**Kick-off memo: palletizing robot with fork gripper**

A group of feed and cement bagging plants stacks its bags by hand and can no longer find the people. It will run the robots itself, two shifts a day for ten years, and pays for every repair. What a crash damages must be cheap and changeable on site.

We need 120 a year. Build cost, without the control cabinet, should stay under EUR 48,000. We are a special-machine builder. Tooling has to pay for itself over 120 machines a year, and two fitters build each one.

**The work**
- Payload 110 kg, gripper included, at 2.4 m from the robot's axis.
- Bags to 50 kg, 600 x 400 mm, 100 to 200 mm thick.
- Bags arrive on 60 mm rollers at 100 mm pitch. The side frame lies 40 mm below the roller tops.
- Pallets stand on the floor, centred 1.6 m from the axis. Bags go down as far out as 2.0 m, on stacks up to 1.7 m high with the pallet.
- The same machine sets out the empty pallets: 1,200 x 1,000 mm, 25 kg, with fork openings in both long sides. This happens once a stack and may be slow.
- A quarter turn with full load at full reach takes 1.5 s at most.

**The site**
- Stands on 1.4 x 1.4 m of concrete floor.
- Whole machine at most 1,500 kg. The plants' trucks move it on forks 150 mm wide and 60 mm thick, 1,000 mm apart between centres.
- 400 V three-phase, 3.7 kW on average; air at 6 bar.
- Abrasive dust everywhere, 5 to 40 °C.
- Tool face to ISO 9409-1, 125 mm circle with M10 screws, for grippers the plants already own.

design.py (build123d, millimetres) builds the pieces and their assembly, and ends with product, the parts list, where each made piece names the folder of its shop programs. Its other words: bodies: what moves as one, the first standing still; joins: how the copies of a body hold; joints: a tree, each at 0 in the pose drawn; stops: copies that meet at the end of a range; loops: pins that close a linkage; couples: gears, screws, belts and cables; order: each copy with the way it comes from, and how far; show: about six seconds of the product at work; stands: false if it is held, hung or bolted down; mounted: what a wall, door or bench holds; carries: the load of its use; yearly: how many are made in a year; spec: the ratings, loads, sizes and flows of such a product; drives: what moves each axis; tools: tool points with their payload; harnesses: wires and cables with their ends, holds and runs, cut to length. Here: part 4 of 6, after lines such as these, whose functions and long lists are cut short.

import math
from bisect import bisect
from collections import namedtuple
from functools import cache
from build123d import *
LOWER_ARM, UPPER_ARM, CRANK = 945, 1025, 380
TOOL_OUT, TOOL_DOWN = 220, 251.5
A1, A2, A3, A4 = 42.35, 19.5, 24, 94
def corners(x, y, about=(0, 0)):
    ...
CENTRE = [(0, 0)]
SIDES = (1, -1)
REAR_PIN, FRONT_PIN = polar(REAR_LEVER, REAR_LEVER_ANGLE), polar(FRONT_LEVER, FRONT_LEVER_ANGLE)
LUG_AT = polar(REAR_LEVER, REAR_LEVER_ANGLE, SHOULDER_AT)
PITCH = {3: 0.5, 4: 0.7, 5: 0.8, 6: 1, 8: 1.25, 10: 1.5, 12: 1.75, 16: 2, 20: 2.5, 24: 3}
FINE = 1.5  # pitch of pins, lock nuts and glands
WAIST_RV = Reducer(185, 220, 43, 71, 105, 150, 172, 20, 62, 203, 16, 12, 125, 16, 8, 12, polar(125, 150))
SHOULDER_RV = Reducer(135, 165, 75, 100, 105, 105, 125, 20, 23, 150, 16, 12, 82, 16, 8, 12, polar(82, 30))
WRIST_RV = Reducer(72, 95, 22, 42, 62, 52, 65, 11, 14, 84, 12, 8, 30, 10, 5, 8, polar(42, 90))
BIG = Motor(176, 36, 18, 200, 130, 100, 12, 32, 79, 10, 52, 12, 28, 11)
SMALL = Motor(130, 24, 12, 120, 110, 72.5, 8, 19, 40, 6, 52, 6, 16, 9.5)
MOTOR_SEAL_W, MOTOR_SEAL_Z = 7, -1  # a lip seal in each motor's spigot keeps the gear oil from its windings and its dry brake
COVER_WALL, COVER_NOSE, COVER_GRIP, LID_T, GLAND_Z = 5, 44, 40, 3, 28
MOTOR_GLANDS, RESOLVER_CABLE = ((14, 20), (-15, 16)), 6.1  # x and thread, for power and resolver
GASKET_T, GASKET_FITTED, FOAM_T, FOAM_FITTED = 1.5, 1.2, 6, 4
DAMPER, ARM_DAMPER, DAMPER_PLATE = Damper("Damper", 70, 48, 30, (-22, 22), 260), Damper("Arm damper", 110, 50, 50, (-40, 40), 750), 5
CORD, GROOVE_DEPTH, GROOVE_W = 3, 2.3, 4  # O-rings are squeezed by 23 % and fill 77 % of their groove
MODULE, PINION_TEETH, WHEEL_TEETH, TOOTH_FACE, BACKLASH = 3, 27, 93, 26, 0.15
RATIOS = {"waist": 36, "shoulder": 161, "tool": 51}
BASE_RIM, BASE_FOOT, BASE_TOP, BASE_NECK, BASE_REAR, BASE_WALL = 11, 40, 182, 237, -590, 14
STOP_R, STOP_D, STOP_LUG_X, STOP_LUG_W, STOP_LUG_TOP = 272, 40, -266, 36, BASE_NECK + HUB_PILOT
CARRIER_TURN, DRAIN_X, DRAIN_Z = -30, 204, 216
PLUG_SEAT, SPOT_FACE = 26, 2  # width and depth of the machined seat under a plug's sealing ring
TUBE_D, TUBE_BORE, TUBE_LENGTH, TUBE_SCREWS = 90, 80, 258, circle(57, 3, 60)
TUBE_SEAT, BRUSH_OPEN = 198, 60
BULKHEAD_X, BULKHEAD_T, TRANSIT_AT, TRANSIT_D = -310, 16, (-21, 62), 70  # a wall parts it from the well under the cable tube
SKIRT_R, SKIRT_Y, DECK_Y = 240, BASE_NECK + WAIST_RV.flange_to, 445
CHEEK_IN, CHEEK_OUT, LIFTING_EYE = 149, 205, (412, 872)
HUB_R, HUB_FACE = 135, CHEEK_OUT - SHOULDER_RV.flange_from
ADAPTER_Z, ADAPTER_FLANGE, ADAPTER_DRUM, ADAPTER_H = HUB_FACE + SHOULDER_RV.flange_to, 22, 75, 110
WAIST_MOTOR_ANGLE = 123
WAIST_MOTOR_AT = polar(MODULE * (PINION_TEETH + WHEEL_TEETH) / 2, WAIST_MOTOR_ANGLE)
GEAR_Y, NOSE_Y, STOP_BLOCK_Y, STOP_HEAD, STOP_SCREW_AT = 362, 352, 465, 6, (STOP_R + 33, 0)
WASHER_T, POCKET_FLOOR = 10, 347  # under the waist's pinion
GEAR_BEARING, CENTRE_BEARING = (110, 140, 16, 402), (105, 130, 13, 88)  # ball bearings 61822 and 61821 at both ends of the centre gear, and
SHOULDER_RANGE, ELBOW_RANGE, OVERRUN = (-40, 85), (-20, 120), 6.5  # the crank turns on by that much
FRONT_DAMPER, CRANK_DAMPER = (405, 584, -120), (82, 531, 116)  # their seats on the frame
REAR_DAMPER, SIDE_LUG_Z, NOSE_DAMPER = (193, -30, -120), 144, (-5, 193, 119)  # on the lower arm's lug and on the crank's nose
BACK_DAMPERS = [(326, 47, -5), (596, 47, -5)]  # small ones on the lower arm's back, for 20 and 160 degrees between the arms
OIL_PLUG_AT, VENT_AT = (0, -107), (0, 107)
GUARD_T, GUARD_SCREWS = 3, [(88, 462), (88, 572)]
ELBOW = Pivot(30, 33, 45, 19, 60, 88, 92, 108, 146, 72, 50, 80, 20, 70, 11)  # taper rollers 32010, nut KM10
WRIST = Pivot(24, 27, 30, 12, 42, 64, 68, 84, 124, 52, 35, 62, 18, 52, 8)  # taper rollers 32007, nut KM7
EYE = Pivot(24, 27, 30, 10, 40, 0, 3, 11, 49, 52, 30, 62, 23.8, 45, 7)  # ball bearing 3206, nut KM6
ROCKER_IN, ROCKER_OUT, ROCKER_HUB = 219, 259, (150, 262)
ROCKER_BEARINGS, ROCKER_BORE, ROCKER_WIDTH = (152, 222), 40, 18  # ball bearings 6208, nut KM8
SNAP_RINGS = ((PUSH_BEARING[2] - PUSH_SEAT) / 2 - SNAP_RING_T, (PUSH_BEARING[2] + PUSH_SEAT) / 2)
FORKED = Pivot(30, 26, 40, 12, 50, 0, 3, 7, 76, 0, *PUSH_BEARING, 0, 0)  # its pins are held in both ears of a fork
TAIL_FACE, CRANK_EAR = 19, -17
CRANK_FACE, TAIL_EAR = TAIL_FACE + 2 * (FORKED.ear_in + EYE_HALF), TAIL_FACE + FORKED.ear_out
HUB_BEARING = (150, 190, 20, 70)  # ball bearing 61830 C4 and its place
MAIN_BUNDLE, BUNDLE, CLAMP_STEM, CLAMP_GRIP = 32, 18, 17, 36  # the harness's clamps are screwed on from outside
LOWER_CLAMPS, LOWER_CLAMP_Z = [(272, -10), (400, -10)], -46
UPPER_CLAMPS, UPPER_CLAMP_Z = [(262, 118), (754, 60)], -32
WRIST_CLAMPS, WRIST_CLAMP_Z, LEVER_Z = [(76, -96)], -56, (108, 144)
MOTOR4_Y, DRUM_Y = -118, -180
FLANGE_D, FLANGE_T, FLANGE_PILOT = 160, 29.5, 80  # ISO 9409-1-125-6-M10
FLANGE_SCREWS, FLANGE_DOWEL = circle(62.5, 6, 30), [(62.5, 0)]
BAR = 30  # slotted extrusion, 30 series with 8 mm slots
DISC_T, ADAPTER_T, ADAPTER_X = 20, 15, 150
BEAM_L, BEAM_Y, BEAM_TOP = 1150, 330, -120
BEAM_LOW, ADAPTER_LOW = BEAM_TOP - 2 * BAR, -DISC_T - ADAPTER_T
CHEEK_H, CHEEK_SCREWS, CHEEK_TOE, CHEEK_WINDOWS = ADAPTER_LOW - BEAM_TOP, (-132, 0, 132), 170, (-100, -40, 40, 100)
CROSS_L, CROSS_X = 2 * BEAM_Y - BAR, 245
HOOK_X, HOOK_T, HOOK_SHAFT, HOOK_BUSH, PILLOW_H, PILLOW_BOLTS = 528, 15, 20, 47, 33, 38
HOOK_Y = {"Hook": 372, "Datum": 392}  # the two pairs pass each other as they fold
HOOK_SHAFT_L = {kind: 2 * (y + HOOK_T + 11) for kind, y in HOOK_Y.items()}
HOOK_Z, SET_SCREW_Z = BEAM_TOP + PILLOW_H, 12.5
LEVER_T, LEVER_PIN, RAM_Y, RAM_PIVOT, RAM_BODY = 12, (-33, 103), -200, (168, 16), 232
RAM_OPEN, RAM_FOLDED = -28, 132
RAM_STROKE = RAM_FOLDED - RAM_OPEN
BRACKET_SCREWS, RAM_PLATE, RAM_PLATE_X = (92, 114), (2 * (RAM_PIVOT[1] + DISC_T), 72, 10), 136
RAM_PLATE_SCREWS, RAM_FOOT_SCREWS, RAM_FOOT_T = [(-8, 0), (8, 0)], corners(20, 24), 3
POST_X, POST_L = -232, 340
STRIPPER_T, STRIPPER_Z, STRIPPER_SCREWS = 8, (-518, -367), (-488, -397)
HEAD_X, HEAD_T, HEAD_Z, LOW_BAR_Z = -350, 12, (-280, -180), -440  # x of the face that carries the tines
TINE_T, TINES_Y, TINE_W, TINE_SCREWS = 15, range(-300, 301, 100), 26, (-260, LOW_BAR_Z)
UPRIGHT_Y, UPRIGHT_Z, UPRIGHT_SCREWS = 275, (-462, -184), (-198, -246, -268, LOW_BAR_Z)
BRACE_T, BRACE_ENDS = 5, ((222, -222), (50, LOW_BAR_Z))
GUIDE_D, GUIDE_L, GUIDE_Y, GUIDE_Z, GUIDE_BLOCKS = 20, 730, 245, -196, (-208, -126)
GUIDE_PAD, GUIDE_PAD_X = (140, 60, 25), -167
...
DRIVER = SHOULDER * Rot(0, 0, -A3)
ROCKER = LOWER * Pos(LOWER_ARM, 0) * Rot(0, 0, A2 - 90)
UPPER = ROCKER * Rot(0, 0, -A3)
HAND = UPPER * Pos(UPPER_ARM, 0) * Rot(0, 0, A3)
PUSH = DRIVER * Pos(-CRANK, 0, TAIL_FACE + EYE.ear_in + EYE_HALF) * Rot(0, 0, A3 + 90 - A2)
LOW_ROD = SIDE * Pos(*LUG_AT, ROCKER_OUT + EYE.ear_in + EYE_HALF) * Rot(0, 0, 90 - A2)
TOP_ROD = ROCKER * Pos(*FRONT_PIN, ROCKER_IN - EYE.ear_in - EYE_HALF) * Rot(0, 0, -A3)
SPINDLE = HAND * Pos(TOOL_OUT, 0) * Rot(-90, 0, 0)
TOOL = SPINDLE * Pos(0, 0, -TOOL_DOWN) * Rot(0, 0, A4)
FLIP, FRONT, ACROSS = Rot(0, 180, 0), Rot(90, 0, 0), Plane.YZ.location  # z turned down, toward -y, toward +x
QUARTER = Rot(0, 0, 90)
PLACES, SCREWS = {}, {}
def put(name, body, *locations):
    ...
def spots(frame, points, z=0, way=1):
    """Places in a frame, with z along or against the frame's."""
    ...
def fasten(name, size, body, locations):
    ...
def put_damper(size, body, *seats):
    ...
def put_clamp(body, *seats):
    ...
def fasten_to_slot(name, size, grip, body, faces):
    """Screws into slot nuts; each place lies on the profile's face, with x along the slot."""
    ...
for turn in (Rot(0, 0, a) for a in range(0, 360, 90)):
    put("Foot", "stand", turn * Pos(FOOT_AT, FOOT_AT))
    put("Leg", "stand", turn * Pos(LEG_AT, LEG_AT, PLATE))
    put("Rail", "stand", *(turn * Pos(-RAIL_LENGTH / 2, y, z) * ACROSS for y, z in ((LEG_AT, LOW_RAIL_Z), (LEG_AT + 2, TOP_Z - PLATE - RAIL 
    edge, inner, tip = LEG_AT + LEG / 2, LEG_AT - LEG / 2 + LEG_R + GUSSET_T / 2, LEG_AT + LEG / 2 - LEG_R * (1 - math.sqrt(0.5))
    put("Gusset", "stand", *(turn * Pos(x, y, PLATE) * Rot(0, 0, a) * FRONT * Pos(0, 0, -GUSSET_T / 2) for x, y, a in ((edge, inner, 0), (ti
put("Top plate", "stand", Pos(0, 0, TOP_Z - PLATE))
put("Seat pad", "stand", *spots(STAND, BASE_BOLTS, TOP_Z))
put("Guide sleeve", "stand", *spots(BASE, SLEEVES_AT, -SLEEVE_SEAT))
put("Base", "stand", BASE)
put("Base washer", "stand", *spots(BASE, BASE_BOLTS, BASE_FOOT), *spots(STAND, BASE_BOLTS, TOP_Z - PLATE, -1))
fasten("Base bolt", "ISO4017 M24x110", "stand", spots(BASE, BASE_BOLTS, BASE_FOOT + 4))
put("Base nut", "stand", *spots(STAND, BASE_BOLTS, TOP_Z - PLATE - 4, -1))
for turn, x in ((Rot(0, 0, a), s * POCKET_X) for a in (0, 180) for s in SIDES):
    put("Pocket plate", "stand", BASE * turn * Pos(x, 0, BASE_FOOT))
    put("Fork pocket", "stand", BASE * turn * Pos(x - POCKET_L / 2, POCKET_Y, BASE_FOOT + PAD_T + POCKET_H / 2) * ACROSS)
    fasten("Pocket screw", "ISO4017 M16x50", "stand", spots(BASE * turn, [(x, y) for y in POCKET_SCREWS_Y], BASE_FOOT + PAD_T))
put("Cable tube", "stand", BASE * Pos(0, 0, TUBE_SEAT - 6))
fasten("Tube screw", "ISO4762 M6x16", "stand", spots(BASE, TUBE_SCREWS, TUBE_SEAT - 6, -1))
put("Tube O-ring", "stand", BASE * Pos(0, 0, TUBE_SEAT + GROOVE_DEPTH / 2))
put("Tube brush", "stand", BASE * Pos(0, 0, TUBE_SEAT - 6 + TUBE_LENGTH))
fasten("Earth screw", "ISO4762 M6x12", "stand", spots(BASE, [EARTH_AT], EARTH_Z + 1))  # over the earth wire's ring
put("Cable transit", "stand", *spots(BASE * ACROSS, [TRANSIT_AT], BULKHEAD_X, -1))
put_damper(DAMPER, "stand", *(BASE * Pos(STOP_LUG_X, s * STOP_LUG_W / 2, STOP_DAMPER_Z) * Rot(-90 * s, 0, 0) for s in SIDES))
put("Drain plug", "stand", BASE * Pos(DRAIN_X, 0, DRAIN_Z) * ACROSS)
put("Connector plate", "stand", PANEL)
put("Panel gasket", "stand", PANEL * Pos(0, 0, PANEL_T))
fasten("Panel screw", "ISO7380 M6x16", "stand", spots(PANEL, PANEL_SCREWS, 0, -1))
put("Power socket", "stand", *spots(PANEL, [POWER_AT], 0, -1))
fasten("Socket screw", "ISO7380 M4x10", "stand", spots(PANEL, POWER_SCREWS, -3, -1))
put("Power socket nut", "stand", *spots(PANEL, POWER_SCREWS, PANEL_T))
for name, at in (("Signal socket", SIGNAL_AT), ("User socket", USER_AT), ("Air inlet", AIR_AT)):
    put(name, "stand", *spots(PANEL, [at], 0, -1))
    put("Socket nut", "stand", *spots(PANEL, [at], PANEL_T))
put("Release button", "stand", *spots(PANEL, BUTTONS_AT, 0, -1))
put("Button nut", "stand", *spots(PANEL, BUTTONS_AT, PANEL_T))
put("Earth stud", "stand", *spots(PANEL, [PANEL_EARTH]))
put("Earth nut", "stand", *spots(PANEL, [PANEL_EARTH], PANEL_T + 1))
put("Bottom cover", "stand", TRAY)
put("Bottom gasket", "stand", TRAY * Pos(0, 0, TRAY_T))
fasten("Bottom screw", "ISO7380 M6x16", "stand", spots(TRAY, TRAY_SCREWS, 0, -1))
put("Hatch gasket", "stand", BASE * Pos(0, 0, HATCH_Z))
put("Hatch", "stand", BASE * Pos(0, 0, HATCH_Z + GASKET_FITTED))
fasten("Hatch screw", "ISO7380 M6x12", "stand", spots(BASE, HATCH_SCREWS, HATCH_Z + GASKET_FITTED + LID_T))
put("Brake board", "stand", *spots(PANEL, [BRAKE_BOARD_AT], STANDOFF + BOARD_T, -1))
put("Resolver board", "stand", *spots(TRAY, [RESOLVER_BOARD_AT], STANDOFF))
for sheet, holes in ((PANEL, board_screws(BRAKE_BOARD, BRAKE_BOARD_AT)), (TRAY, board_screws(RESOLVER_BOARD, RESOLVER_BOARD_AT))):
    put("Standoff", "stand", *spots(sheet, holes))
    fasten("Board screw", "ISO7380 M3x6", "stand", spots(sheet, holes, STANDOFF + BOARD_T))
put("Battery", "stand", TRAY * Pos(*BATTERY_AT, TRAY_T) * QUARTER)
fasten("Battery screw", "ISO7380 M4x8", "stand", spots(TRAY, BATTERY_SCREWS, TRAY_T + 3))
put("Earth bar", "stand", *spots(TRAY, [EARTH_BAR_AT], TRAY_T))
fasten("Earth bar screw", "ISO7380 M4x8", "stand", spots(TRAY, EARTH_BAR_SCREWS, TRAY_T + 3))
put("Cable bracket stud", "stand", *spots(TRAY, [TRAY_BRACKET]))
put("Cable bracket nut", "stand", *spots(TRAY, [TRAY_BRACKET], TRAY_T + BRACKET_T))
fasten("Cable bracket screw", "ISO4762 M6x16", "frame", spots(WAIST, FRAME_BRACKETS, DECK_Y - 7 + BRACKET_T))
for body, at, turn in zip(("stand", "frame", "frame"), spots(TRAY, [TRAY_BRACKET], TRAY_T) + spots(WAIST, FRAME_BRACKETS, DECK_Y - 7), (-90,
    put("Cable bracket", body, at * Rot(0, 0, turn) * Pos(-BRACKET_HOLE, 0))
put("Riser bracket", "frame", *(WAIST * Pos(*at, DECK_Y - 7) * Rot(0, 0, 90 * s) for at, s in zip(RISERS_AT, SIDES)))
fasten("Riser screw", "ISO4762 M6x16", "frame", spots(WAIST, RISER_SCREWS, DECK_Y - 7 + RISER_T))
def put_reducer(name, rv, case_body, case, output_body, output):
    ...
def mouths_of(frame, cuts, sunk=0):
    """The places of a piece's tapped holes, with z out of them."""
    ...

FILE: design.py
def put_motor(size, m, axis, body, at, spin_by=0):
    for part in ("housing", "stator", "brake", "resolver"):
        put(f"{size} motor {part}", body, at)
    put(f"{size} motor bearing", body, at, at * Pos(0, 0, m.length - m.flange))
    put(f"{size} motor seal", body, at * Pos(0, 0, MOTOR_SEAL_Z) * FLIP)
    put(f"{size} motor O-ring", body, at * Pos(0, 0, -4.25))
    put(f"{size} motor rotor", f"{axis} rotor", at * Rot(0, 0, spin_by))
    fasten(f"{size} motor screw", "ISO4762 M12x40" if m == BIG else "ISO4762 M8x25", body, spots(at, motor_screws(m), m.flange))
    cover = at * Pos(0, 0, m.length + GASKET_FITTED)
    put(f"{size} cover gasket", body, at * Pos(0, 0, m.length), cover * Pos(0, 0, m.cover))
    put({"waist": "Waist", "tool": "Wrist"}.get(axis, "Shoulder") + " motor cover", body, cover)
    fasten("Cover screw", "ISO4762 M5x50", body, spots(cover, cover_screws(m), COVER_GRIP))
    put(f"{size} motor lid", body, cover * Pos(0, 0, m.cover + GASKET_FITTED))
    fasten("Motor lid screw", "ISO7380 M5x16", body, spots(cover, lid_screws(m), m.cover + GASKET_FITTED + LID_T))
    for name, seat in zip((f"{size} motor gland", "Resolver gland"), mouths_of(cover, cover_glands(m, axis in ("waist", "tool")))):
        put(name, body, seat)


put("Frame", "frame", SIDE)
put("Flush plug", "frame", *mouths_of(SIDE, FRAME_PORTS, 1))
put_reducer("Waist", WAIST_RV, "frame", WAIST * Pos(0, 0, BASE_NECK), "stand", BASE * Pos(0, 0, BASE_NECK) * Rot(0, 0, CARRIER_TURN))
put("Waist centre bearing", "stand", BASE * Pos(0, 0, BASE_NECK + CENTRE_BEARING[3]))
put("Waist centre gear", "centre gear", WAIST * Pos(0, 0, BASE_NECK) * Rot(0, 0, WAIST_MOTOR_ANGLE))
fasten("Waist case screw", "ISO4762 M12x50", "frame", spots(WAIST, case_screws(WAIST_RV), BASE_NECK + WAIST_RV.flange_from, -1))
fasten("Waist output screw", "ISO4762 M16x65", "stand", spots(BASE, output_screws(WAIST_RV, CARRIER_TURN), TUBE_SEAT, -1))
put("Gear bearing inner", "centre gear", WAIST * Pos(0, 0, GEAR_BEARING[3]))
put("Gear bearing outer", "frame", WAIST * Pos(0, 0, GEAR_BEARING[3]))
put("Tube seal", "frame", WAIST * Pos(0, 0, DECK_Y) * FLIP)  # its lip faces the oil
put("Stop pin", "frame", WAIST * Pos(STOP_R, 0, STOP_BLOCK_Y))
put("Stop washer", "frame", *spots(WAIST, [STOP_SCREW_AT], STOP_BLOCK_Y))
fasten("Stop screw", "ISO4762 M8x16", "frame", spots(WAIST, [STOP_SCREW_AT], STOP_BLOCK_Y + 2))
put_damper(ARM_DAMPER, "frame", *(SIDE * Pos(*at) * UP.location for at in (CRANK_DAMPER, FRONT_DAMPER)))
put("Cable guard", "frame", SIDE * Pos(0, 0, 9 - CHEEK_OUT - GUARD_T))
fasten("Guard screw", "ISO7380 M8x16", "frame", spots(SIDE, GUARD_SCREWS, 9 - CHEEK_OUT - GUARD_T, -1))
put_motor("Large", BIG, "waist", "frame", WAIST * Pos(*WAIST_MOTOR_AT, DECK_Y) * Rot(0, 0, 90), WAIST_MOTOR_ANGLE - 90)
put("Waist pinion", "waist rotor", WAIST * Pos(*WAIST_MOTOR_AT, GEAR_Y) * Rot(0, 0, WAIST_MOTOR_ANGLE))
put("Pinion washer", "waist rotor", *spots(WAIST, [WAIST_MOTOR_AT], GEAR_Y - WASHER_T))
fasten("Pinion screw", "ISO10642 M12x40", "waist rotor", spots(WAIST, [WAIST_MOTOR_AT], GEAR_Y - WASHER_T, -1))
for axis, link, frame, s in (("shoulder", "lower arm", LOWER, -1), ("elbow", "crank", DRIVER, 1)):
    (case,), (output,), (adapter,) = spots(SHOULDER, CENTRE, s * HUB_FACE, s), spots(frame, CENTRE, s * HUB_FACE, s), spots(SHOULDER, CENTRE, s * ADAPTER_Z, s)
    put_reducer("Shoulder", SHOULDER_RV, "frame", case, link, output)
    put("Shoulder input gear", f"{axis} rotor", case)
    fasten("Shoulder gear screw", "ISO4762 M12x60", f"{axis} rotor", spots(case, CENTRE, SHOULDER_RV.length - INPUT_REACH, -1))
    fasten("Shoulder output screw", "ISO4762 M16x130", link, spots(output, output_screws(SHOULDER_RV), SHOULDER_RV.length))
    put("Motor adapter", "frame", adapter)
    fasten("Shoulder case screw", "ISO4762 M12x60", "frame", spots(adapter, ADAPTER_SEATS.at, ADAPTER_FLANGE - ADAPTER_SEATS.depth))
    put("Oil plug", "frame", *spots(adapter, [OIL_PLUG_AT], ADAPTER_DRUM - SPOT_FACE))
    put("Flush plug", "frame", *mouths_of(adapter, MOTOR_ADAPTER_PORTS, 1))
    put_motor("Large", BIG, axis, "frame", adapter * Pos(0, 0, ADAPTER_H))

put("Lower arm", "lower arm", LOWER)
put_clamp("lower arm", *spots(LOWER, LOWER_CLAMPS, LOWER_CLAMP_Z))
put_damper(DAMPER, "lower arm", *(LOWER * Pos(*at) * UP.location for at in BACK_DAMPERS))
put_damper(ARM_DAMPER, "lower arm", LOWER * Pos(*REAR_DAMPER) * UP.location)
put("Crank", "crank", DRIVER)
put_damper(ARM_DAMPER, "crank", DRIVER * Pos(*NOSE_DAMPER) * ACROSS)
put("Hub journal", "crank", DRIVER)
put("Hub bearing inner", "crank", DRIVER * Pos(0, 0, HUB_BEARING[3]))
put("Hub circlip", "crank", DRIVER * Pos(0, 0, HUB_BEARING[3] - HUB_CLIP))
put("Hub bearing outer", "lower arm", LOWER * Pos(0, 0, HUB_BEARING[3]))
put("Upper arm", "upper arm", UPPER)
put_clamp("upper arm", *spots(UPPER, UPPER_CLAMPS, UPPER_CLAMP_Z))
put("Push rod", "push rod", PUSH)
for host, ear in (("crank", DRIVER * Pos(-CRANK, 0, CRANK_FACE) * FLIP), ("upper arm", UPPER * Pos(-CRANK, 0, TAIL_FACE))):
    put("Push rod pin", host, ear)
    put("Push rod spacer", host, ear)
    put("Push bearing inner", host, ear * Pos(0, 0, FORKED.seat))
    put("Push bearing outer", "push rod", ear * Pos(0, 0, FORKED.seat))
    put("Snap ring", "push rod", *(ear * Pos(0, 0, FORKED.seat + z) for z in SNAP_RINGS))


def put_pivot(name, pivot, pin, host, at, ear, cap):
    """A pin screwed into its host, with the seal, bearing, lock nut and cap of the ear that turns on it."""
    level = lambda z: at * Pos(0, 0, z - pivot.hub)
    put(pin, host, at)
    put(f"{name} seal", ear, level(pivot.ear_in + 1))
    put(f"{name} bearing outer", ear, level(pivot.seat))
    put(f"{name} bearing inner", host, level(pivot.seat))
    put(f"{name} lock nut", host, level(pivot.seat + pivot.width))
    if pivot == EYE:
        put("Rod circlip", ear, level(pivot.seat + pivot.width))
    if cap:
        put(cap, ear, level(pivot.ear_out))


put_pivot("Elbow", ELBOW, "Elbow pin", "upper arm", UPPER * Pos(0, 0, -ELBOW.hub) * FLIP, "lower arm", "Elbow cap")
put_pivot("Elbow", ELBOW, "Rocker shaft", "upper arm", UPPER * Pos(0, 0, ELBOW.hub), "lower arm", None)
put("Rocker seal", "lower arm", UPPER * Pos(0, 0, ELBOW.ear_out - 5))
put("Rocker", "rocker", ROCKER)
put("Rocker bearing outer", "rocker", *(ROCKER * Pos(0, 0, z) for z in ROCKER_BEARINGS))
put("Rocker bearing inner", "upper arm", *(ROCKER * Pos(0, 0, z) for z in ROCKER_BEARINGS))
put("Rocker spacer", "upper arm", ROCKER * Pos(0, 0, ROCKER_BEARINGS[0] + ROCKER_WIDTH))
put("Rocker lock nut", "upper arm", UPPER * Pos(0, 0, ELBOW.hub + ROCKER_NUT))
put("Elbow cap", "rocker", ROCKER * Pos(0, 0, ROCKER_HUB[1]))
for s in SIDES:
    put_pivot("Wrist", WRIST, "Wrist pin", "upper arm", *spots(UPPER, WRIST_AT, s * WRIST.hub, s), "wrist", "Eye cap")
put("Lower rod", "lower rod", LOW_ROD)
put("Upper rod", "upper rod", TOP_ROD)
put_pivot("Rod", EYE, "Rod pin", "frame", SIDE * Pos(*LUG_AT, ROCKER_OUT), "lower rod", "Eye cap")
put_pivot("Rod", EYE, "Rod pin", "rocker", ROCKER * Pos(*REAR_PIN, ROCKER_OUT), "lower rod", "Eye cap")
put_pivot("Rod", EYE, "Rod pin", "rocker", ROCKER * Pos(*FRONT_PIN, ROCKER_IN) * FLIP, "upper rod", "Eye cap")
put_pivot("Rod", EYE, "Rod pin", "wrist", HAND * Pos(*FRONT_PIN, LEVER_FACE), "upper rod", "Eye cap")

put("Wrist housing", "wrist", HAND)
OUTPUT4_Y = FLANGE_T - TOOL_DOWN
put_reducer("Wrist", WRIST_RV, "wrist", SPINDLE * Pos(0, 0, OUTPUT4_Y), "tool", TOOL * Pos(0, 0, FLANGE_T))
put("Wrist input gear", "tool rotor", SPINDLE * Pos(0, 0, OUTPUT4_Y) * Rot(0, 0, 180))
fasten("Wrist gear screw", "ISO4762 M6x30", "tool rotor", spots(SPINDLE, CENTRE, OUTPUT4_Y + WRIST_RV.length - INPUT_REACH, -1))
put("Flush plug", "wrist", *mouths_of(HAND, WRIST_PORTS, 3))
fasten("Wrist case screw", "ISO4762 M8x35", "wrist", spots(SPINDLE, case_screws(WRIST_RV), OUTPUT4_Y + WRIST_RV.flange_from, -1))
put_motor("Small", SMALL, "tool", "wrist", SPINDLE * Pos(0, 0, MOTOR4_Y) * Rot(0, 0, 180))
put_clamp("wrist", *spots(HAND, WRIST_CLAMPS, WRIST_CLAMP_Z))
SHELF = HAND * Plane((*SHELF_AT, LEVER_Z[0]), (0, 0, -1), (0, -1, 0)).location
put("Coupling bracket", "wrist", SHELF)
fasten("Coupling screw", "ISO7380 M6x12", "wrist", spots(SHELF * ACROSS, SHELF_SCREWS, SHELF_T))
for name, at in (("Tool socket", TOOL_SOCKET_AT), ("Air coupling", TOOL_AIR_AT)):
    put(name, "wrist", *spots(SHELF, [at], 0, -1))
    put("Coupling nut", "wrist", *spots(SHELF, [at], SHELF_T))
put("Conduit holder", "wrist", HAND * Pos(0, 0, LEVER_Z[0] - HOLDER_T))
fasten("Holder screw", "ISO4762 M8x20", "wrist", spots(HAND, HOLDER_SCREWS, LEVER_Z[0] - HOLDER_T, -1))
put("Tool flange", "tool", TOOL)
put("Flush plug", "tool", *mouths_of(TOOL, FLANGE_DRAIN, 1))
fasten("Flange screw", "ISO4762 M10x25", "tool", spots(TOOL, output_screws(WRIST_RV), 19, -1))

put("Flange dowel", "tool", TOOL * Pos(*FLANGE_DOWEL[0], -30))
put("Adapter disc", "tool", TOOL * Pos(0, 0, -DISC_T))
put("Adapter plate", "tool", TOOL * Pos(0, 0, ADAPTER_LOW))
fasten("Gripper screw", "ISO4762 M10x50", "tool", spots(TOOL, FLANGE_SCREWS, ADAPTER_LOW, -1))
fasten("Cheek screw", "ISO4762 M8x30", "tool", spots(TOOL, CHEEK_SCREWS_AT, -DISC_T))
fasten("Bracket screw", "ISO4762 M8x30", "tool", spots(TOOL, BRACKET_SCREWS_AT, ADAPTER_LOW, -1))


def put_angle(name, at):
    """A corner bracket with its foot on one profile and its back on the other."""
    put(f"{name} angle", "tool", at)
    fasten_to_slot(f"{name} foot", "ISO4762 M6x12", ANGLE_T, "tool", [at * Pos(ANGLE_HOLE, 0)])
    fasten_to_slot(f"{name} back", "ISO4762 M6x12", ANGLE_T, "tool", [at * Pos(0, 0, ANGLE_HOLE) * Rot(0, 90, 0)])


for s in SIDES:
    beam = TOOL * Pos(0, s * BEAM_Y, BEAM_TOP - BAR) * Rot(0, 90, 0)
    put("Beam", "tool", beam * Pos(0, 0, -BEAM_L / 2))
    put("Beam cap", "tool", *(at for end in SIDES for at in spots(beam, CENTRE, end * BEAM_L / 2, end)))
    put("Adapter cheek", "tool", TOOL * Pos(0, s * BEAM_Y + ADAPTER_T / 2, BEAM_TOP) * FRONT)
    fasten_to_slot("Toe", "ISO4762 M6x16", 8, "tool", spots(TOOL, pair(CHEEK_TOE, s * BEAM_Y), BEAM_TOP))
    for x, width in (*((x, BAR) for x in BEARERS_X), (CROSS_X, 2 * BAR)):
        for way in SIDES:
            put_angle("Cross", TOOL * Plane((x + way * width / 2, s * CROSS_L / 2, BEAM_TOP - BAR / 2), (way, 0, 0), (0, -s, 0)).location)
    put("Post", "tool", TOOL * Pos(POST_X, s * BEAM_Y, BEAM_LOW - POST_L))
    put("Post washer", "tool", TOOL * Pos(POST_X, s * BEAM_Y, BEAM_TOP))
    fasten("Post screw", "ISO7380 M8x80", "tool", [TOOL * Pos(POST_X, s * BEAM_Y, BEAM_TOP + 2)])
    put("Post cap", "tool", TOOL * Pos(POST_X, s * BEAM_Y, BEAM_LOW - POST_L) * FLIP)
    put_angle("Post", TOOL * Pos(POST_X + BAR / 2, s * BEAM_Y, BEAM_LOW) * Rot(180, 0, 0))
    pad = TOOL * Pos(GUIDE_PAD_X, s * GUIDE_Y, BEAM_TOP - BAR - GUIDE_PAD[2])
    put("Guide pad", "tool", pad)
    fasten_to_slot("Pad", "ISO4762 M6x25", 17.5, "tool", [at * QUARTER for at in spots(pad, PAD_SCREWS, GUIDE_PAD[2], -1)])
    for x in GUIDE_BLOCKS:
        put("Guide block", "tool", pad * Pos(x - GUIDE_PAD_X, 0))
        fasten("Block screw", "ISO4762 M5x45", "tool", spots(pad, corners(20, 20, (x - GUIDE_PAD_X, 0)), -35, -1))
for name, places in (("Cross member", [CROSS_X]), ("Guide bearer", BEARERS_X)):
    put(name, "tool", *(TOOL * Pos(x, CROSS_L / 2, BEAM_TOP - BAR / 2) * FRONT for x in places))
put("Stripper plate", "tool", TOOL * Pos(POST_X + BAR / 2, 0) * ACROSS)
fasten_to_slot("Stripper", "ISO7380 M6x16", STRIPPER_T, "tool", [at * QUARTER for at in spots(TOOL * ACROSS, STRIPPER_SCREWS_AT, POST_X + BAR / 2)])

RAM = TOOL * Pos(FORK_FRONT, 0, FORK_Z) * ACROSS
put("Cylinder lug", "tool", *(TOOL * Pos(0, s * LUG_Y + LUG_T / 2) * FRONT for s in SIDES))
fasten("Lug screw", "ISO4762 M8x30", "tool", spots(TOOL, LUG_SCREWS_AT, -DISC_T))
put("Fork cylinder", "tool", RAM)
put("Fork piston", "fork", RAM)
fasten("Cylinder screw", "ISO4762 M10x25", "tool", [TOOL * Pos(TRUNNION_X, s * (LUG_Y + LUG_T / 2), FORK_Z) * Rot(-90 * s, 0, 0) for s in SIDES])
HEAD = TOOL * Pos(HEAD_X - HEAD_T, 0) * ACROSS
put("Fork head", "fork", HEAD)
put("Fork bar", "fork", HEAD)
put("Piston nut", "fork", *spots(HEAD, [(0, FORK_Z)], 0, -1))
put("Upright", "fork", *(TOOL * Pos(HEAD_X - HEAD_T - BAR / 2, s * UPRIGHT_Y, UPRIGHT_Z[0]) for s in SIDES))
fasten_to_slot("Upright", "ISO4762 M6x20", HEAD_T, "fork", [at * QUARTER for z in UPRIGHT_SCREWS for at in spots(HEAD, pair(UPRIGHT_Y, z))])
put("Fork brace", "fork", HEAD * Pos(0, 0, -BRACE_T), HEAD * FLIP)
fasten("Brace screw", "ISO4762 M6x16", "fork", spots(HEAD, pair(*BRACE_ENDS[0]) + pair(*BRACE_ENDS[1]), -BRACE_T, -1))
put("Guide rod", "fork", *spots(HEAD, pair(GUIDE_Y, GUIDE_Z), HEAD_T))
put("Rod socket", "fork", *spots(HEAD, pair(GUIDE_Y, 0), HEAD_T))
fasten("Rod socket screw", "ISO4762 M8x25", "fork", spots(HEAD, SOCKET_SCREWS_AT, 0, -1))
fasten("Guide screw", "ISO4762 M10x30", "fork", spots(HEAD, pair(GUIDE_Y, GUIDE_Z), 0, -1))
put("Guide washer", "fork", *spots(HEAD, pair(GUIDE_Y, GUIDE_Z), HEAD_T + GUIDE_L))
fasten("Guide end screw", "ISO7380 M8x16", "fork", spots(HEAD, pair(GUIDE_Y, GUIDE_Z), HEAD_T + GUIDE_L + 2))
put("Tine", "fork", *(TOOL * Pos(HEAD_X, y + TINE_T / 2) * FRONT for y in TINES_Y))
for name, size, z in zip(("Tine screw", "Low tine screw"), ("ISO4762 M6x35", "ISO4762 M4x35"), TINE_SCREWS):
    fasten(name, size, "fork", spots(HEAD, [(y, z) for y in TINES_Y], HEAD_T + TINE_W))
for body, at in zip(("far press", "near press"), spots(TOOL, PRESS_AT, ADAPTER_LOW)):
    put("Press cylinder", "tool", at)
    put("Press piston", body, at)
    put("Press pad", body, at * Pos(0, 0, PRESS_PLATE[0] - ADAPTER_LOW - PRESS_PAD[2]))
    fasten("Press pad screw", "ISO10642 M6x20", body, spots(at, PRESS_PAD_SCREWS, PRESS_PLATE[0] - ADAPTER_LOW - PRESS_PAD[2], -1))
for at, s in zip(spots(TOOL, BLOCKS_AT, ADAPTER_LOW), SIDES):
    put("Press block", "tool", at * Pos(0, 0, -PRESS_BLOCK[2]))
    fasten("Press screw", "ISO4762 M6x30", "tool", spots(at * UP.location, PRESS_SCREWS, s * PRESS_BLOCK[1] / 2, s))
fasten("Press block screw", "ISO4762 M6x30", "tool", spots(TOOL, BLOCK_SCREWS_AT, -DISC_T))

HOOK_ENDS = {"right": (1, "Hook"), "left": (-1, "Datum")}
for end, (s, kind) in HOOK_ENDS.items():
    plane = lambda x, y, z, thick=0: TOOL * Pos(s * x, y, z) * FRONT * (FLIP if s < 0 else STAND) * Pos(0, 0, -thick / 2)
    hooks, ram = f"{end} hooks", plane(RAM_PIVOT[0], RAM_Y, RAM_PIVOT[1]) * Rot(0, 0, RAM_SLANT)
    put(f"{kind} shaft", hooks, TOOL * Pos(s * HOOK_X, HOOK_SHAFT_L[kind] / 2, HOOK_Z) * FRONT)
    put("Hook lever", hooks, plane(HOOK_X, RAM_Y, HOOK_Z, LEVER_T))
    put("Lever pin", hooks, TOOL * Pos(s * HOOK_X - 20, RAM_Y, HOOK_Z) * ACROSS)
    for side in SIDES:
        put("Pillow block", "tool", plane(HOOK_X, side * BEAM_Y, HOOK_Z))
        put("Pillow insert", hooks, plane(HOOK_X, side * BEAM_Y, HOOK_Z))
        fasten("Set screw", "ISO4026 M5x5", hooks, [plane(HOOK_X, side * BEAM_Y, HOOK_Z) * Pos(HOOK_SHAFT / 2 + 5, 0, SET_SCREW_Z) * ACROSS])
        fasten_to_slot("Pillow", "ISO4762 M6x20", 12.5, "tool", spots(TOOL * Pos(s * HOOK_X, 0), pair(PILLOW_BOLTS, side * BEAM_Y), BEAM_TOP))
        put("Hook", hooks, plane(HOOK_X, side * (HOOK_Y[kind] + HOOK_T / 2), HOOK_Z, HOOK_T))
        put("Locking bush", hooks, TOOL * Pos(s * HOOK_X, side * HOOK_Y[kind], HOOK_Z) * Rot(-90 * side, 0, 0))
    put("Cylinder bracket", "tool", plane(0, RAM_Y, 0, LEVER_T))
    face = plane(RAM_PLATE_X, RAM_Y, RAM_PIVOT[1]) * ACROSS
    put("Cylinder plate", "tool", face * FLIP)
    fasten("Plate screw", "ISO10642 M6x20", "tool", spots(face, RAM_PLATE_SCREWS))
    put("Clevis foot", "tool", plane(RAM_PIVOT[0], RAM_Y, RAM_PIVOT[1]))
    fasten("Clevis foot screw", "ISO4762 M6x12", "tool", spots(face, RAM_FOOT_SCREWS, RAM_FOOT_T))
    put(f"{kind} cylinder", f"{end} cylinder", ram)
    put(f"{kind} piston", f"{end} piston", ram)
    for body, (x, z) in ((f"{end} cylinder", RAM_PIVOT), (f"{end} piston", RAM_TIP)):
        pin = TOOL * Pos(s * x, RAM_Y - CLEVIS_W / 2, z) * FRONT
        put("Clevis pin", body, pin)
        put("Clevis clip", body, pin * Pos(0, 0, -27.33))

JUNCTION, VALVES, REGULATOR = (TOOL * Pos(*at, BEAM_TOP) for at in (BOX_AT, (CROSS_X, VALVES_Y), REGULATOR_AT))
put("Junction box", "tool", JUNCTION)
fasten_to_slot("Box", "ISO7380 M6x10", BOX_T, "tool", [at * QUARTER for at in spots(JUNCTION, BOX_SCREWS)])
put("Box lid", "tool", JUNCTION * Pos(0, 0, BOX[2]))
fasten("Lid screw", "ISO7380 M4x10", "tool", spots(JUNCTION, BOX_POSTS, BOX[2] + BOX_T))
put("Terminal strip", "tool", JUNCTION * Pos(0, TERMINAL_Y, TERMINAL_Z))
fasten("Terminal screw", "ISO7380 M4x8", "tool", spots(JUNCTION, TERMINAL_SCREWS, TERMINAL_Z + 3))
for name, at, s in (("Conduit gland", BOX_GLANDS[0][:2], 1), ("Cable gland", BOX_GLANDS[1][:2], 1), ("Cable gland", BOX_OUTLET, -1)):
    put(name, "tool", *spots(JUNCTION * FRONT, [at], s * BOX[1] / 2, s))
    put(f"{name} nut", "tool", *spots(JUNCTION * FRONT, [at], s * (BOX[1] / 2 - BOX_T), -s))
put("Valve terminal", "tool", VALVES)
fasten_to_slot("Valve", "ISO4762 M6x12", 4.5, "tool", [at * QUARTER for at in spots(VALVES, VALVE_FEET)])
put("Air regulator", "tool", REGULATOR)
fasten_to_slot("Regulator", "ISO4762 M6x12", 4.5, "tool", [at * QUARTER for at in spots(REGULATOR, [(0, s * 13) for s in SIDES])])


def placed(name, piece):
    return [at * piece for _, at in PLACES[name]]


def screws(name):
    return placed(name, screw(SCREWS[name]))


# ---------------------------------------------------------------- the product
WHITE, GREY, RUST = "#efede6 paint", "#b9bcb4 paint", "#33281f paint"
MADE = [("mild steel S235", GREY, "Foot, Leg, Rail, Gusset, Top plate, Seat pad"),
        ("mild steel S235", RUST, "Pocket plate, Fork pocket"),
        ("mild steel S235", WHITE, "Connector plate, Bottom cover, Hatch, Cable guard"),
        ("mild steel S235", "zinc steel", "Cable bracket, Riser bracket, Coupling bracket"),
        ("mild steel S235", "blackened steel", "Conduit holder"),
        ("steel C45", "zinc steel", "Fork bar"),
        ("rubber NBR", "black rubber", "Large cover gasket, Small cover gasket, Bottom gasket, Hatch gasket"),
        ("foam", "black rubber", "Panel gasket"),
        ("aluminium 5052-H32", WHITE, "Large motor lid, Small motor lid"),
        ("ductile iron", WHITE, "Base, Frame, Motor adapter, Lower arm, Upper arm, Crank, Push rod"),
        ("aluminium A356", WHITE, "Lower rod, Upper rod, Rocker, Wrist housing, Waist motor cover, Shoulder motor cover, Wrist motor cover"),
        ("aluminium 6061-T6", WHITE, "Elbow cap, Eye cap"),
        ("steel C45", "blackened steel", "Cable tube, Hub journal, Rocker spacer, Push rod spacer, Guide sleeve, Tool flange, Pinion washer"),
        ("alloy steel 42CrMo4", "blackened steel", "Elbow pin, Rocker shaft, Wrist pin, Rod pin, Push rod pin"),
        ("alloy steel 42CrMo4", WHITE, "Stop pin"),
        ("case-hardening steel 16MnCr5", "steel", "Waist pinion"),
        ("free-cutting steel 11SMnPb30", "zinc steel", "Clevis pin"),
        ("hardened shaft steel", "chrome", "Guide rod"),
        ("stainless steel 303", "stainless steel", "Hook shaft, Datum shaft"),
        ("aluminium 6063-T6", "aluminium", "Beam, Cross member, Guide bearer, Post, Upright"),
        ("aluminium 6061-T6", "aluminium", "Adapter disc, Adapter plate, Adapter cheek, Hook, Stripper plate, Fork head, Fork brace, Rod socket, Tine, Guide pad, Press pad, Press block, Cylinder lug, Hook lever, Cylinder bracket, Cylinder plate"),
        ("FR4", "green plastic", "Brake board, Resolver board")]
PIECES = {name: {"folder": name.lower().replace(" ", "_"), "material": material, "finish": finish} for material, finish, names in MADE for name in names.split(", ")}


def thread(male, d, z0, z1, at=CENTRE, pitch=None, plane=Plane.XY):
    return [{"male": male, "d": d, "pitch": pitch or PITCH[d], "from": list(plane.from_local_coords((*p, z0))), "to": list(plane.from_local_coords((*p, z1)))} for p in at]


def tapped(cuts):
    return [t for c in cuts if c.kind == "tap" for t in thread(False, c.d, c.level, c.level + (c.depth if c.side[0] == "-" else -c.depth), c.at, c.pitch, FACES[c.side[1]])]


def root_thread(pivot):
    return thread(True, pivot.thread, -pivot.spigot_length - 3, -pivot.spigot_length - pivot.thread_length, pitch=FINE)


def pin_threads(pivot):
    return root_thread(pivot) + thread(True, pivot.bore, *nut_span(pivot), pitch=FINE)

for name, threads in {"Frame": tapped(FRAME_CUTS), "Lower arm": tapped(LOWER_ARM_CUTS), "Upper arm": tapped(UPPER_ARM_SEATS), "Rocker": tapped(ROCKER_CUTS), "Crank": tapped(CRANK_CUTS),
                      "Wrist housing": tapped(WRIST_HOUSING_CUTS), "Elbow pin": pin_threads(ELBOW), "Wrist pin": pin_threads(WRIST), "Rod pin": pin_threads(EYE),
                      "Rocker shaft": pin_threads(ELBOW) + thread(True, ROCKER_BORE, ROCKER_NUT, ROCKER_NUT + 11, pitch=FINE), "Push rod pin": root_thread(FORKED)}.items():
    PIECES[name]["threads"] = threads


def buy(name, what, grams=None, finish="steel", material="steel", **more):
    PIECES[name] = {"bought": what, **({"grams": grams, "finish": finish, "material": material} if grams else {}), **more}


for name, size in SCREWS.items():  # screws and pivot pins go in with locking compound, which also seals the reducers' through screws
    buy(name, size)
for name in ("Waist case screw", "Shoulder case screw", "Wrist case screw", "Large motor screw", "Small motor screw", "Motor lid screw"):
    PIECES[name]["finish"] = WHITE
for name in ("Toe", "Cross foot", "Cross back", "Post foot", "Post back", "Pad", "Stripper", "Upright", "Pillow", "Box", "Valve", "Regulator"):
    buy(f"{name} nut", "slot nut M6 for 8 mm slots", 9, "zinc steel", threads=thread(False, 6, -0.5, -7.3))
REDUCER_PARTS = ("reducer case", "reducer carrier", "main bearing", "cycloid disc", "eccentric shaft", "output seal")
for axis, rv, gear, what, grams in (
        ("Waist", WAIST_RV, "centre gear", "hollow cycloidal reducer, size 320C, 36:1, 3136 N m", (26000, 31000, 3000, 4500, 650, 150, 7500)),
        ("Shoulder", SHOULDER_RV, "input gear", "cycloidal reducer, size 380, 161:1, 3724 N m", (12500, 18000, 2000, 3000, 600, 100, 500)),
        ("Wrist", WRIST_RV, "input gear", "cycloidal reducer, size 42, 51:1, 412 N m", (3100, 2800, 380, 550, 100, 25, 120))):
    for part, weight in zip((*REDUCER_PARTS, gear), grams):
        buy(f"{axis} {part}", what, weight, *{"reducer case": (WHITE,), "output seal": ("black rubber", "rubber NBR")}.get(part, ()))
    for which in ("case", *OUTPUT_RINGS[axis]):
        buy(f"{axis} {which} O-ring", what, 5, "black rubber", "rubber NBR")
    buy(f"{axis} dowel", f"diamond locating pin {rv.dowel} x {2.5 * rv.dowel:g}, hardened and ground, shank p6", {12: 22, 8: 7}[rv.dowel])
    if rv == WAIST_RV:
        buy("Waist centre bearing", what, 330)
    if rv != SHOULDER_RV:
        PIECES[f"{axis} reducer carrier"]["threads"] = thread(False, rv.out_m, 0, 1.8 * rv.out_m, output_screws(rv))
MOTOR_PARTS = ("housing", "stator", "rotor", "brake", "resolver", "bearing", "seal", "O-ring")
for size, m, what, grams in (("Large", BIG, "AC servo motor 400 V 5 kW, 26 N m to 1800 rpm, 3300 rpm at most, with shaft seal, resolver and 24 V brake of 32 N m", (6500, 10000, 6000, 2800, 250, 300, 18, 3)),
                             ("Small", SMALL, "AC servo motor 400 V 1.5 kW, 5 N m to 2900 rpm, 3500 rpm at most, with shaft seal, resolver and 24 V brake of 8 N m", (2000, 2600, 1500, 800, 180, 70, 8, 2))):
    for part, weight in zip(MOTOR_PARTS, grams):
        buy(f"{size} motor {part}", what, weight, *{"housing": (WHITE, "aluminium"), "stator": ("copper",), **dict.fromkeys(("seal", "O-ring"), ("black rubber", "rubber NBR"))}.get(part, ()))
    PIECES[f"{size} motor housing"]["threads"] = thread(False, 5, m.length, m.length - 11.5, cover_screws(m))
    PIECES[f"{size} motor rotor"]["threads"] = thread(False, m.centre_m, -m.shaft_length, m.centre_depth - m.shaft_length)
for name, what, grams in (("Elbow", "taper roller bearing 32010 X", 380), ("Wrist", "taper roller bearing 32007 X", 220), ("Rod", "double-row ball bearing 3206-2RS", 290),
                          ("Rocker", "ball bearing 6208-2RS", 370), ("Hub", "ball bearing 61830-2RS C4", 1150), ("Gear", "ball bearing 61822", 500),
                          ("Push", "double-row roller bearing NNF 5008-2LS", 550)):
    buy(f"{name} bearing inner", what, 0.6 * grams)
    buy(f"{name} bearing outer", what, 0.4 * grams)
for name, d, width, grams in (("Elbow", 50, 11, 140), ("Wrist", 35, 8, 60), ("Rod", 30, 7, 43), ("Rocker", 40, 9, 85)):
    buy(f"{name} lock nut", f"lock nut KM{d // 5} with locking insert", grams, threads=thread(False, d, 0, width, pitch=FINE))
SEALS = {"Tube": (TUBE_D, 110, 12), "Elbow": (ELBOW.collar, ELBOW.seal, 8), "Wrist": (WRIST.collar, WRIST.seal, 8), "Rod": (EYE.collar, EYE.seal, 6), "Rocker": (45, ELBOW.outer, 5)}
for name, size in SEALS.items():
    buy(f"{name} seal", "shaft seal {} x {} x {}".format(*size), size[1] // 4, "black rubber", "rubber NBR")
buy("Base washer", "ISO7089 M24")
buy("Base nut", "ISO4032 M24")
buy("Power socket nut", "ISO4032 M4")
for name in ("Post washer", "Stop washer", "Guide washer"):
    buy(name, "large washer ISO 7093 8.4 x 24 x 2", 6, "zinc steel")
for name, what, grams in (("Hub circlip", "snap ring circlip SW 150", 37), ("Rod circlip", "circlip DIN 472 62 x 2", 11), ("Snap ring", "snap ring circlip WRE 68", 9)):
    buy(name, what, grams, "blackened steel", "spring steel", flexible=True)
buy("Tube O-ring", f"O-ring {TUBE_D} x {CORD} NBR", 3, "black rubber", "rubber NBR")
buy("Tube brush", f"split brush grommet for a hole of {TUBE_BORE}", 25, "black plastic", "PA6")
buy("Cable transit", f"split rubber seal for ten cables in a hole of {TRANSIT_D}, IP66", 120, "black rubber", "rubber NBR")
buy("Flush plug", "taper plug DIN 906 M10x1", 4, "blackened steel", threads=thread(True, 10, 0, -8, pitch=1))
buy("Standoff", f"STANDOFF M3x{STANDOFF}")
for name in ("Cable bracket", "Earth"):
    buy(f"{name} stud", "STUD M6x16")
    buy(f"{name} nut", "ISO4032 M6")
buy("Piston nut", "ISO10511 M12x1.25")
buy("Harness clamp", f"two-screw hose clamp {BUNDLE} mm, rubber-lined, with M6 boss", 50, "zinc steel", threads=thread(False, 6, 0, 11))
buy("Flange dowel", "diamond locating pin 10 x 40, hardened and ground, shank p6", 22)
buy("Clevis clip", "DIN6799 8")
buy("Lever pin", "spring pin ISO 8752 6 x 40", 5)
for size, grams in ((DAMPER, 210), (ARM_DAMPER, 470)):
    buy(size.name, f"polyurethane buffer {size.length} x {size.width} x {size.height} on a steel plate, {size.joules} J", grams, "#efede6 plastic", "TPU")
buy("Drain plug", "magnetic drain plug M16x1.5 with sealing ring", 50, "blackened steel", threads=thread(True, 16, 0, -12, pitch=FINE))
buy("Oil plug", "oil filling nipple M12 with cap and sealing ring", 60, "blackened steel", threads=thread(True, 12, 0, -12))
buy("Power socket", "heavy-duty bulkhead connector, 24 poles and earth, 500 V 25 A, with flange gasket, IP65", 320, "grey paint", "aluminium")
buy("Signal socket", "M23 panel socket, 12 poles", 70, "nickel", "brass", threads=thread(True, 20, 0, -14, pitch=FINE))
buy("User socket", "M12 panel feed-through, 4 poles", 45, "nickel", "brass", threads=thread(True, 20, 0, -14, pitch=FINE))
buy("Release button", "push button 16 mm with solder pins, 24 V 2 A, IP67", 12, "nickel", "brass", threads=thread(True, 16, 0, -12, pitch=1))
buy("Button nut", "lock nut M16x1", 3, "nickel", "brass", threads=thread(False, 16, 0, 3, pitch=1))
buy("Earth bar", "earth bar, 12 screw terminals to 6 mm2", 85, "brass", "brass")
buy("Air inlet", "bulkhead push-in fitting for 8 mm hose", 60, "nickel", "brass", threads=thread(True, 20, 0, -14, pitch=FINE))
buy("Tool socket", "M12 panel socket, 4 poles, with sealed cable entry, IP67", 45, "nickel", "brass", threads=thread(True, 20, 0, -14, pitch=FINE))
buy("Air coupling", "self-sealing bulkhead push-in fitting for 8 mm hose", 60, "nickel", "brass", threads=thread(True, 20, 0, -14, pitch=FINE))
for name in ("Socket nut", "Coupling nut"):
    buy(name, "lock nut M20x1.5", 8, "nickel", "brass", threads=thread(False, 20, 0, 4, pitch=FINE))
for name, size, cable_d in (("Large motor gland", 20, BIG.cable), ("Small motor gland", 20, SMALL.cable), ("Resolver gland", 16, RESOLVER_CABLE)):
    buy(name, f"EMC cable gland M{size} for {cable_d} mm, IP68", 2 * size, WHITE, "brass", threads=thread(True, size, 0, -8, pitch=FINE))
buy("Battery", "lithium battery pack 7.2 V 2.6 Ah, primary, with protection and thermistor", 60, "black plastic", "ABS")
for name in ("Cross angle", "Post angle"):
    buy(name, "corner bracket 35 x 35 with slot keys, for 30 mm profile", 25, "aluminium", "aluminium")
buy("Beam cap", "profile end cap 30 x 60", 6, "black plastic", "PA6")
buy("Post cap", "profile end cap 30 x 30", 3, "black plastic", "PA6")
buy("Guide block", "linear ball bearing block SC20 with a heavy-duty bush, 2500 N", 255, "aluminium", "aluminium")
buy("Pillow block", "pillow block ball bearing, 20 mm, with set screws", 150, "zinc steel", "zinc")
buy("Pillow insert", "pillow block ball bearing, 20 mm, with set screws", 90, "#20284a paint", threads=thread(False, 5, 14.5, HOOK_SHAFT / 2, [(0, SET_SCREW_Z)], plane=Plane.YZ))
buy("Locking bush", "keyless locking assembly 20 x 47, 270 N m", 200, "blackened steel")
buy("Clevis foot", "clevis foot for a round cylinder of 32 mm bore", 140, "zinc steel")
for fixed, moving, what, grams in (("Hook cylinder", "Hook piston", f"air-cushioned round air cylinder 32 x {RAM_STROKE} with rod clevis, flow controls and reed switches, 10 bar", (520, 320)),
                                   ("Datum cylinder", "Datum piston", f"air-cushioned round air cylinder 32 x {RAM_STROKE} with a stop tube of {-RAM_OPEN}, rod clevis, flow controls and reed switches, 10 bar", (550, 320)),
                                   ("Fork cylinder", "Fork piston", "cushioned air cylinder ISO 15552 40 x 480 with centre mount, floating joint, flow controls and reed switches, 10 bar", (1900, 1100)),
                                   ("Press cylinder", "Press piston", f"air-cushioned guided air cylinder 25 x {PRESS_STROKE} with flow controls and reed switches, 10 bar", (2060, 1300))):
    buy(fixed, what, grams[0], "aluminium", "aluminium")
    buy(moving, what, grams[1], "chrome")
PIECES["Fork cylinder"]["threads"] = [t for s in SIDES for t in thread(False, 10, s * TRUNNION_W / 2, s * (TRUNNION_W / 2 - 16), COLLAR_AT, plane=Plane.YZ)]
PIECES["Fork piston"]["threads"] = thread(True, 12, -FORK_ROD_OUT, -FORK_ROD_OUT - 26, pitch=1.25)
PIECES["Press cylinder"]["threads"] = thread(False, 6, -PRESS_SIZE[1] / 2, PRESS_SIZE[1] / 2, PRESS_SCREWS, plane=UP)
PIECES["Press piston"]["threads"] = thread(False, 6, *(z - ADAPTER_LOW for z in PRESS_PLATE), PRESS_PAD_SCREWS)
buy("Valve terminal", "valve terminal, five 5/2 solenoid valves 24 V 1 W with pilot check valves, two regulator plates, ten inputs, IO-Link", 1050, "aluminium", "aluminium")
buy("Air regulator", "filter regulator G1/4 with gauge, on its bracket", 380, "#d8d8d4 paint", "aluminium")
buy("Terminal strip", "spring terminal strip, 12 ways", 70, "grey plastic", "PA6")
buy("Junction box", "polycarbonate enclosure 200 x 144, IP66, with its gland holes", 420, "#cfd0c8 plastic", "PC",
    threads=thread(False, 4, BOX[2], BOX[2] - 10, BOX_POSTS) + thread(False, 4, TERMINAL_Z, 2, TERMINAL_SCREWS))
buy("Box lid", "lid with foamed-in seal for enclosure 200 x 144, IP66", 140, "#cfd0c8 plastic", "PC")
buy("Conduit gland", "conduit gland M32", 130, "nickel", "brass", threads=thread(True, 32, 0, -9, pitch=FINE))
buy("Conduit gland nut", "lock nut M32x1.5", 10, "nickel", "brass", threads=thread(False, 32, 0, 4, pitch=FINE))
buy("Cable gland", "cable gland M16", 25, "nickel", "brass", threads=thread(True, 16, 0, -9, pitch=FINE))
buy("Cable gland nut", "lock nut M16x1.5", 5, "nickel", "brass", threads=thread(False, 16, 0, 4, pitch=FINE))


def copies(name, *numbers):
    return [f"{name}-{k}" for k in numbers or range(1, len(PLACES[name]) + 1)]


def place_of(copy):
    name, _, number = copy.rpartition("-")
    return PLACES[name][int(number) - 1][1]


def point(frame, x=0, y=0, z=0):
    return list((frame * Pos(x, y, z)).position)


def way(frame, x=0, y=0, z=1):
    return [round(v, 9) for v in ((frame * Pos(x, y, z)).position - frame.position).normalized()]


BODIES = {}
for name, places in PLACES.items():
    for copy, (body, _) in zip(copies(name), places):
        BODIES.setdefault(body, []).append(copy)


def joined(how, first, second):
    return [[a, b, how] for a, b in zip(first, second * len(first) if len(second) == 1 else second)]


def each(names, times):
    return [name for name in names for _ in range(times)]


ROD_EYES, HOOK_SHAFTS = each(["Lower rod-1", "Upper rod-1"], 2), ["Hook shaft-1", "Datum shaft-1"]
JOINS = [  # welds are MIG fillets
    *joined("weld", copies("Leg"), copies("Foot")), *joined("weld", copies("Gusset"), each(copies("Leg"), 3)), *joined("weld", copies("Gusset"), each(copies("Foot"), 3)),
    *joined("weld", copies("Rail"), each(copies("Leg"), 2)), *joined("weld", copies("Rail"), each(copies("Leg", 2, 3, 4, 1), 2)),
    *joined("weld", copies("Leg") + copies("Seat pad") + copies("Rail", 2, 4, 6, 8), ["Top plate-1"]), *joined("weld", copies("Fork pocket"), copies("Pocket plate")),
    *joined("press", copies("Standoff"), each(["Connector plate-1", "Bottom cover-1"], 4)), ["Tube seal-1", "Frame-1", "press"], ["Tube brush-1", "Cable tube-1", "press"],
    ["Cable transit-1", "Base-1", "press"], ["Hub journal-1", "Crank-1", "press"], ["Hub bearing inner-1", "Hub journal-1", "press"],
    ["Earth stud-1", "Connector plate-1", "press"], ["Cable bracket stud-1", "Bottom cover-1", "press"], *joined("solder", copies("Release button"), ["Brake board-1"]),
    *joined("press", ["Waist dowel-1", *copies("Shoulder dowel"), "Wrist dowel-1"], ["Base-1", "Lower arm-1", "Crank-1", "Tool flange-1"]),
    ["Gear bearing inner-1", "Waist centre gear-1", "press"],  # its outer ring stands still under the load, and slides into the frame
    *joined("press", copies("Elbow bearing outer") + copies("Elbow seal") + ["Rocker seal-1", "Elbow cap-1"], ["Lower arm-1"]),
    *joined("press", copies("Elbow bearing inner"), ["Elbow pin-1", "Rocker shaft-1"]), *joined("press", copies("Rocker bearing inner"), ["Rocker shaft-1"]),
    *joined("press", copies("Rocker bearing outer") + ["Elbow cap-2"], ["Rocker-1"]),
    *joined("press", copies("Wrist bearing outer") + copies("Wrist seal") + copies("Eye cap", 1, 2), ["Wrist housing-1"]), *joined("press", copies("Wrist bearing inner"), copies("Wrist pin")),
    *joined("press", copies("Rod bearing inner"), copies("Rod pin")),
    *joined("press", copies("Rod bearing outer"), ROD_EYES), *joined("press", copies("Rod seal"), ROD_EYES), *joined("press", copies("Eye cap")[2:], ROD_EYES),
    *joined("press", copies("Push bearing inner"), copies("Push rod pin")), *joined("press", copies("Push bearing outer"), ["Push rod-1"]),
    ["Flange dowel-1", "Adapter disc-1", "press"], ["Flange dowel-1", "Adapter plate-1", "press"],
    *joined("press", copies("Beam cap"), each(copies("Beam"), 2)), *joined("press", copies("Post cap"), copies("Post")),
    *joined("press", copies("Lever pin"), HOOK_SHAFTS), *joined("press", copies("Lever pin"), copies("Hook lever")),
    *joined("press", copies("Locking bush"), each(HOOK_SHAFTS, 2)), *joined("press", copies("Locking bush"), copies("Hook")),
]


def joint(name, kind, on, moves, frame, axis=(0, 0, 1), **more):
    return {"name": name, "type": kind, "on": on, "moves": moves, "at": point(frame), "axis": way(frame, *axis), **more}


LEFT = (0, 0, -1)

JOINTS = [
    joint("waist", "hinge", "stand", "frame", WAIST * Pos(0, 0, SKIRT_Y), range=[-165 - A1, 165 - A1]),
    joint("shoulder", "hinge", "frame", "lower arm", SHOULDER, LEFT, range=[end - A2 for end in SHOULDER_RANGE]),
    # The controller keeps 20 to 160 degrees between the arms: the elbow has its whole range with the lower arm at 50.
    # Its work zones keep the gripper off base, pedestal and floor, and a fence keeps people off the linkage.
    joint("elbow", "hinge", "frame", "crank", SHOULDER, LEFT, range=[end - A3 for end in ELBOW_RANGE], after={"shoulder": 50 - A2}),
    joint("elbow pivot", "hinge", "lower arm", "upper arm", ROCKER, LEFT),
    joint("wrist pivot", "hinge", "upper arm", "wrist", HAND, LEFT),
    joint("tool", "hinge", "wrist", "tool", TOOL * Pos(0, 0, FLANGE_T), range=[-300 - A4, 300 - A4]),
    joint("push rod eye", "hinge", "crank", "push rod", PUSH, LEFT),
    joint("rocker pivot", "hinge", "upper arm", "rocker", ROCKER * Pos(0, 0, ROCKER_IN), LEFT),
    joint("lower rod eye", "hinge", "frame", "lower rod", LOW_ROD, LEFT),
    joint("upper rod eye", "hinge", "rocker", "upper rod", TOP_ROD, LEFT),
    joint("centre gear", "hinge", "frame", "centre gear", WAIST * Pos(0, 0, GEAR_Y)),
    *(joint(f"{axis} rotor", "hinge", "frame", f"{axis} rotor", place_of(copy)) for axis, copy in zip(("waist", "shoulder", "elbow"), copies("Large motor rotor"))),
    joint("tool rotor", "hinge", "wrist", "tool rotor", place_of("Small motor rotor-1")),
    joint("fork", "slide", "tool", "fork", RAM, (0, 0, -1), range=[0, FORK_STROKE]),
    *(joint(body, "slide", "tool", body, at, (0, 0, -1), range=[0, PRESS_STROKE]) for body, at in PLACES["Press piston"]),
]
LOOPS = [{"between": bodies, "at": point(frame), "axis": way(frame)} for bodies, frame in (
    (["push rod", "upper arm"], PUSH * Pos(LOWER_ARM, 0)), (["lower rod", "rocker"], LOW_ROD * Pos(LOWER_ARM, 0)), (["upper rod", "wrist"], TOP_ROD * Pos(UPPER_ARM, 0)))]
for end, (_, kind) in HOOK_ENDS.items():
    ram = place_of(f"{kind} cylinder-1")
    JOINTS += [joint(f"{end} hook shaft", "hinge", "tool", f"{end} hooks", place_of(f"{kind} shaft-1") * Pos(0, 0, HOOK_SHAFT_L[kind] / 2)),
               joint(f"{end} cylinder pivot", "hinge", "tool", f"{end} cylinder", ram),
               joint(f"{end} hooks", "slide", f"{end} cylinder", f"{end} piston", ram * Pos(RAM_BODY, 0), (1, 0, 0), range=[RAM_OPEN if kind == "Hook" else 0, RAM_FOLDED])]
    LOOPS.append({"between": [f"{end} piston", f"{end} hooks"], "at": point(ram, RAM_SPAN), "axis": way(ram)})
RAMS = [("fork", "Fork", 1, 750, 600), ("far press", "Press", 1, 145, 400), ("near press", "Press", 2, 145, 400), ("right hooks", "Hook", 1, 480, 250), ("left hooks", "Datum", 1, 480, 250)]
STOPS = [{"joint": name, "at": end, "between": [f"{unit} piston-{k}", f"{unit} cylinder-{k}"]} for name, unit, k, _, _ in RAMS for end in next(j for j in JOINTS if j["name"] == name)["range"]]
COUPLES = [{"follows": "centre gear", "drive": "waist", "ratio": RATIOS["waist"], "between": ["Waist centre gear-1", "Waist reducer carrier-1"], "unit": True},
           {"follows": "waist rotor", "drive": "centre gear", "ratio": -WHEEL_TEETH / PINION_TEETH, "between": ["Waist pinion-1", "Waist centre gear-1"]},
           {"follows": "shoulder rotor", "drive": "shoulder", "ratio": RATIOS["shoulder"], "between": ["Shoulder input gear-1", "Shoulder reducer carrier-1"], "unit": True},
           {"follows": "elbow rotor", "drive": "elbow", "ratio": -RATIOS["shoulder"], "between": ["Shoulder input gear-2", "Shoulder reducer carrier-2"], "unit": True},
           {"follows": "tool rotor", "drive": "tool", "ratio": RATIOS["tool"], "between": ["Wrist input gear-1", "Wrist reducer carrier-1"], "unit": True}]
# Torques are the motor's times the ratio at 80 % efficiency; the presses push at 3 bar, the other cylinders at 6.
# The rods lead the moments of upper arm and wrist past the shoulder: with 110 kg it holds 2460 N m at most, and the elbow 1570.
DRIVES = [*({"joint": name, "by": [f"{size} motor stator-{k}", f"{size} motor rotor-{k}"], "rated": rated, "peak": peak, "speed": speed, "brake": True} for name, size, k, rated, peak, speed in (
              ("waist", "Large", 1, 2570, 6400, 145), ("shoulder", "Large", 2, 3340, 8300, 110), ("elbow", "Large", 3, 3340, 8300, 120), ("tool", "Small", 1, 200, 600, 400))),
          *({"joint": name, "by": [f"{unit} cylinder-{k}", f"{unit} piston-{k}"], "rated": force, "peak": force, "speed": speed} for name, unit, k, force, speed in RAMS)]


def step(names, frame, x=0, y=0, z=1, travel=300):
    return {"put": [names] if isinstance(names, str) else names, "from": way(frame, x, y, z), "travel": travel}
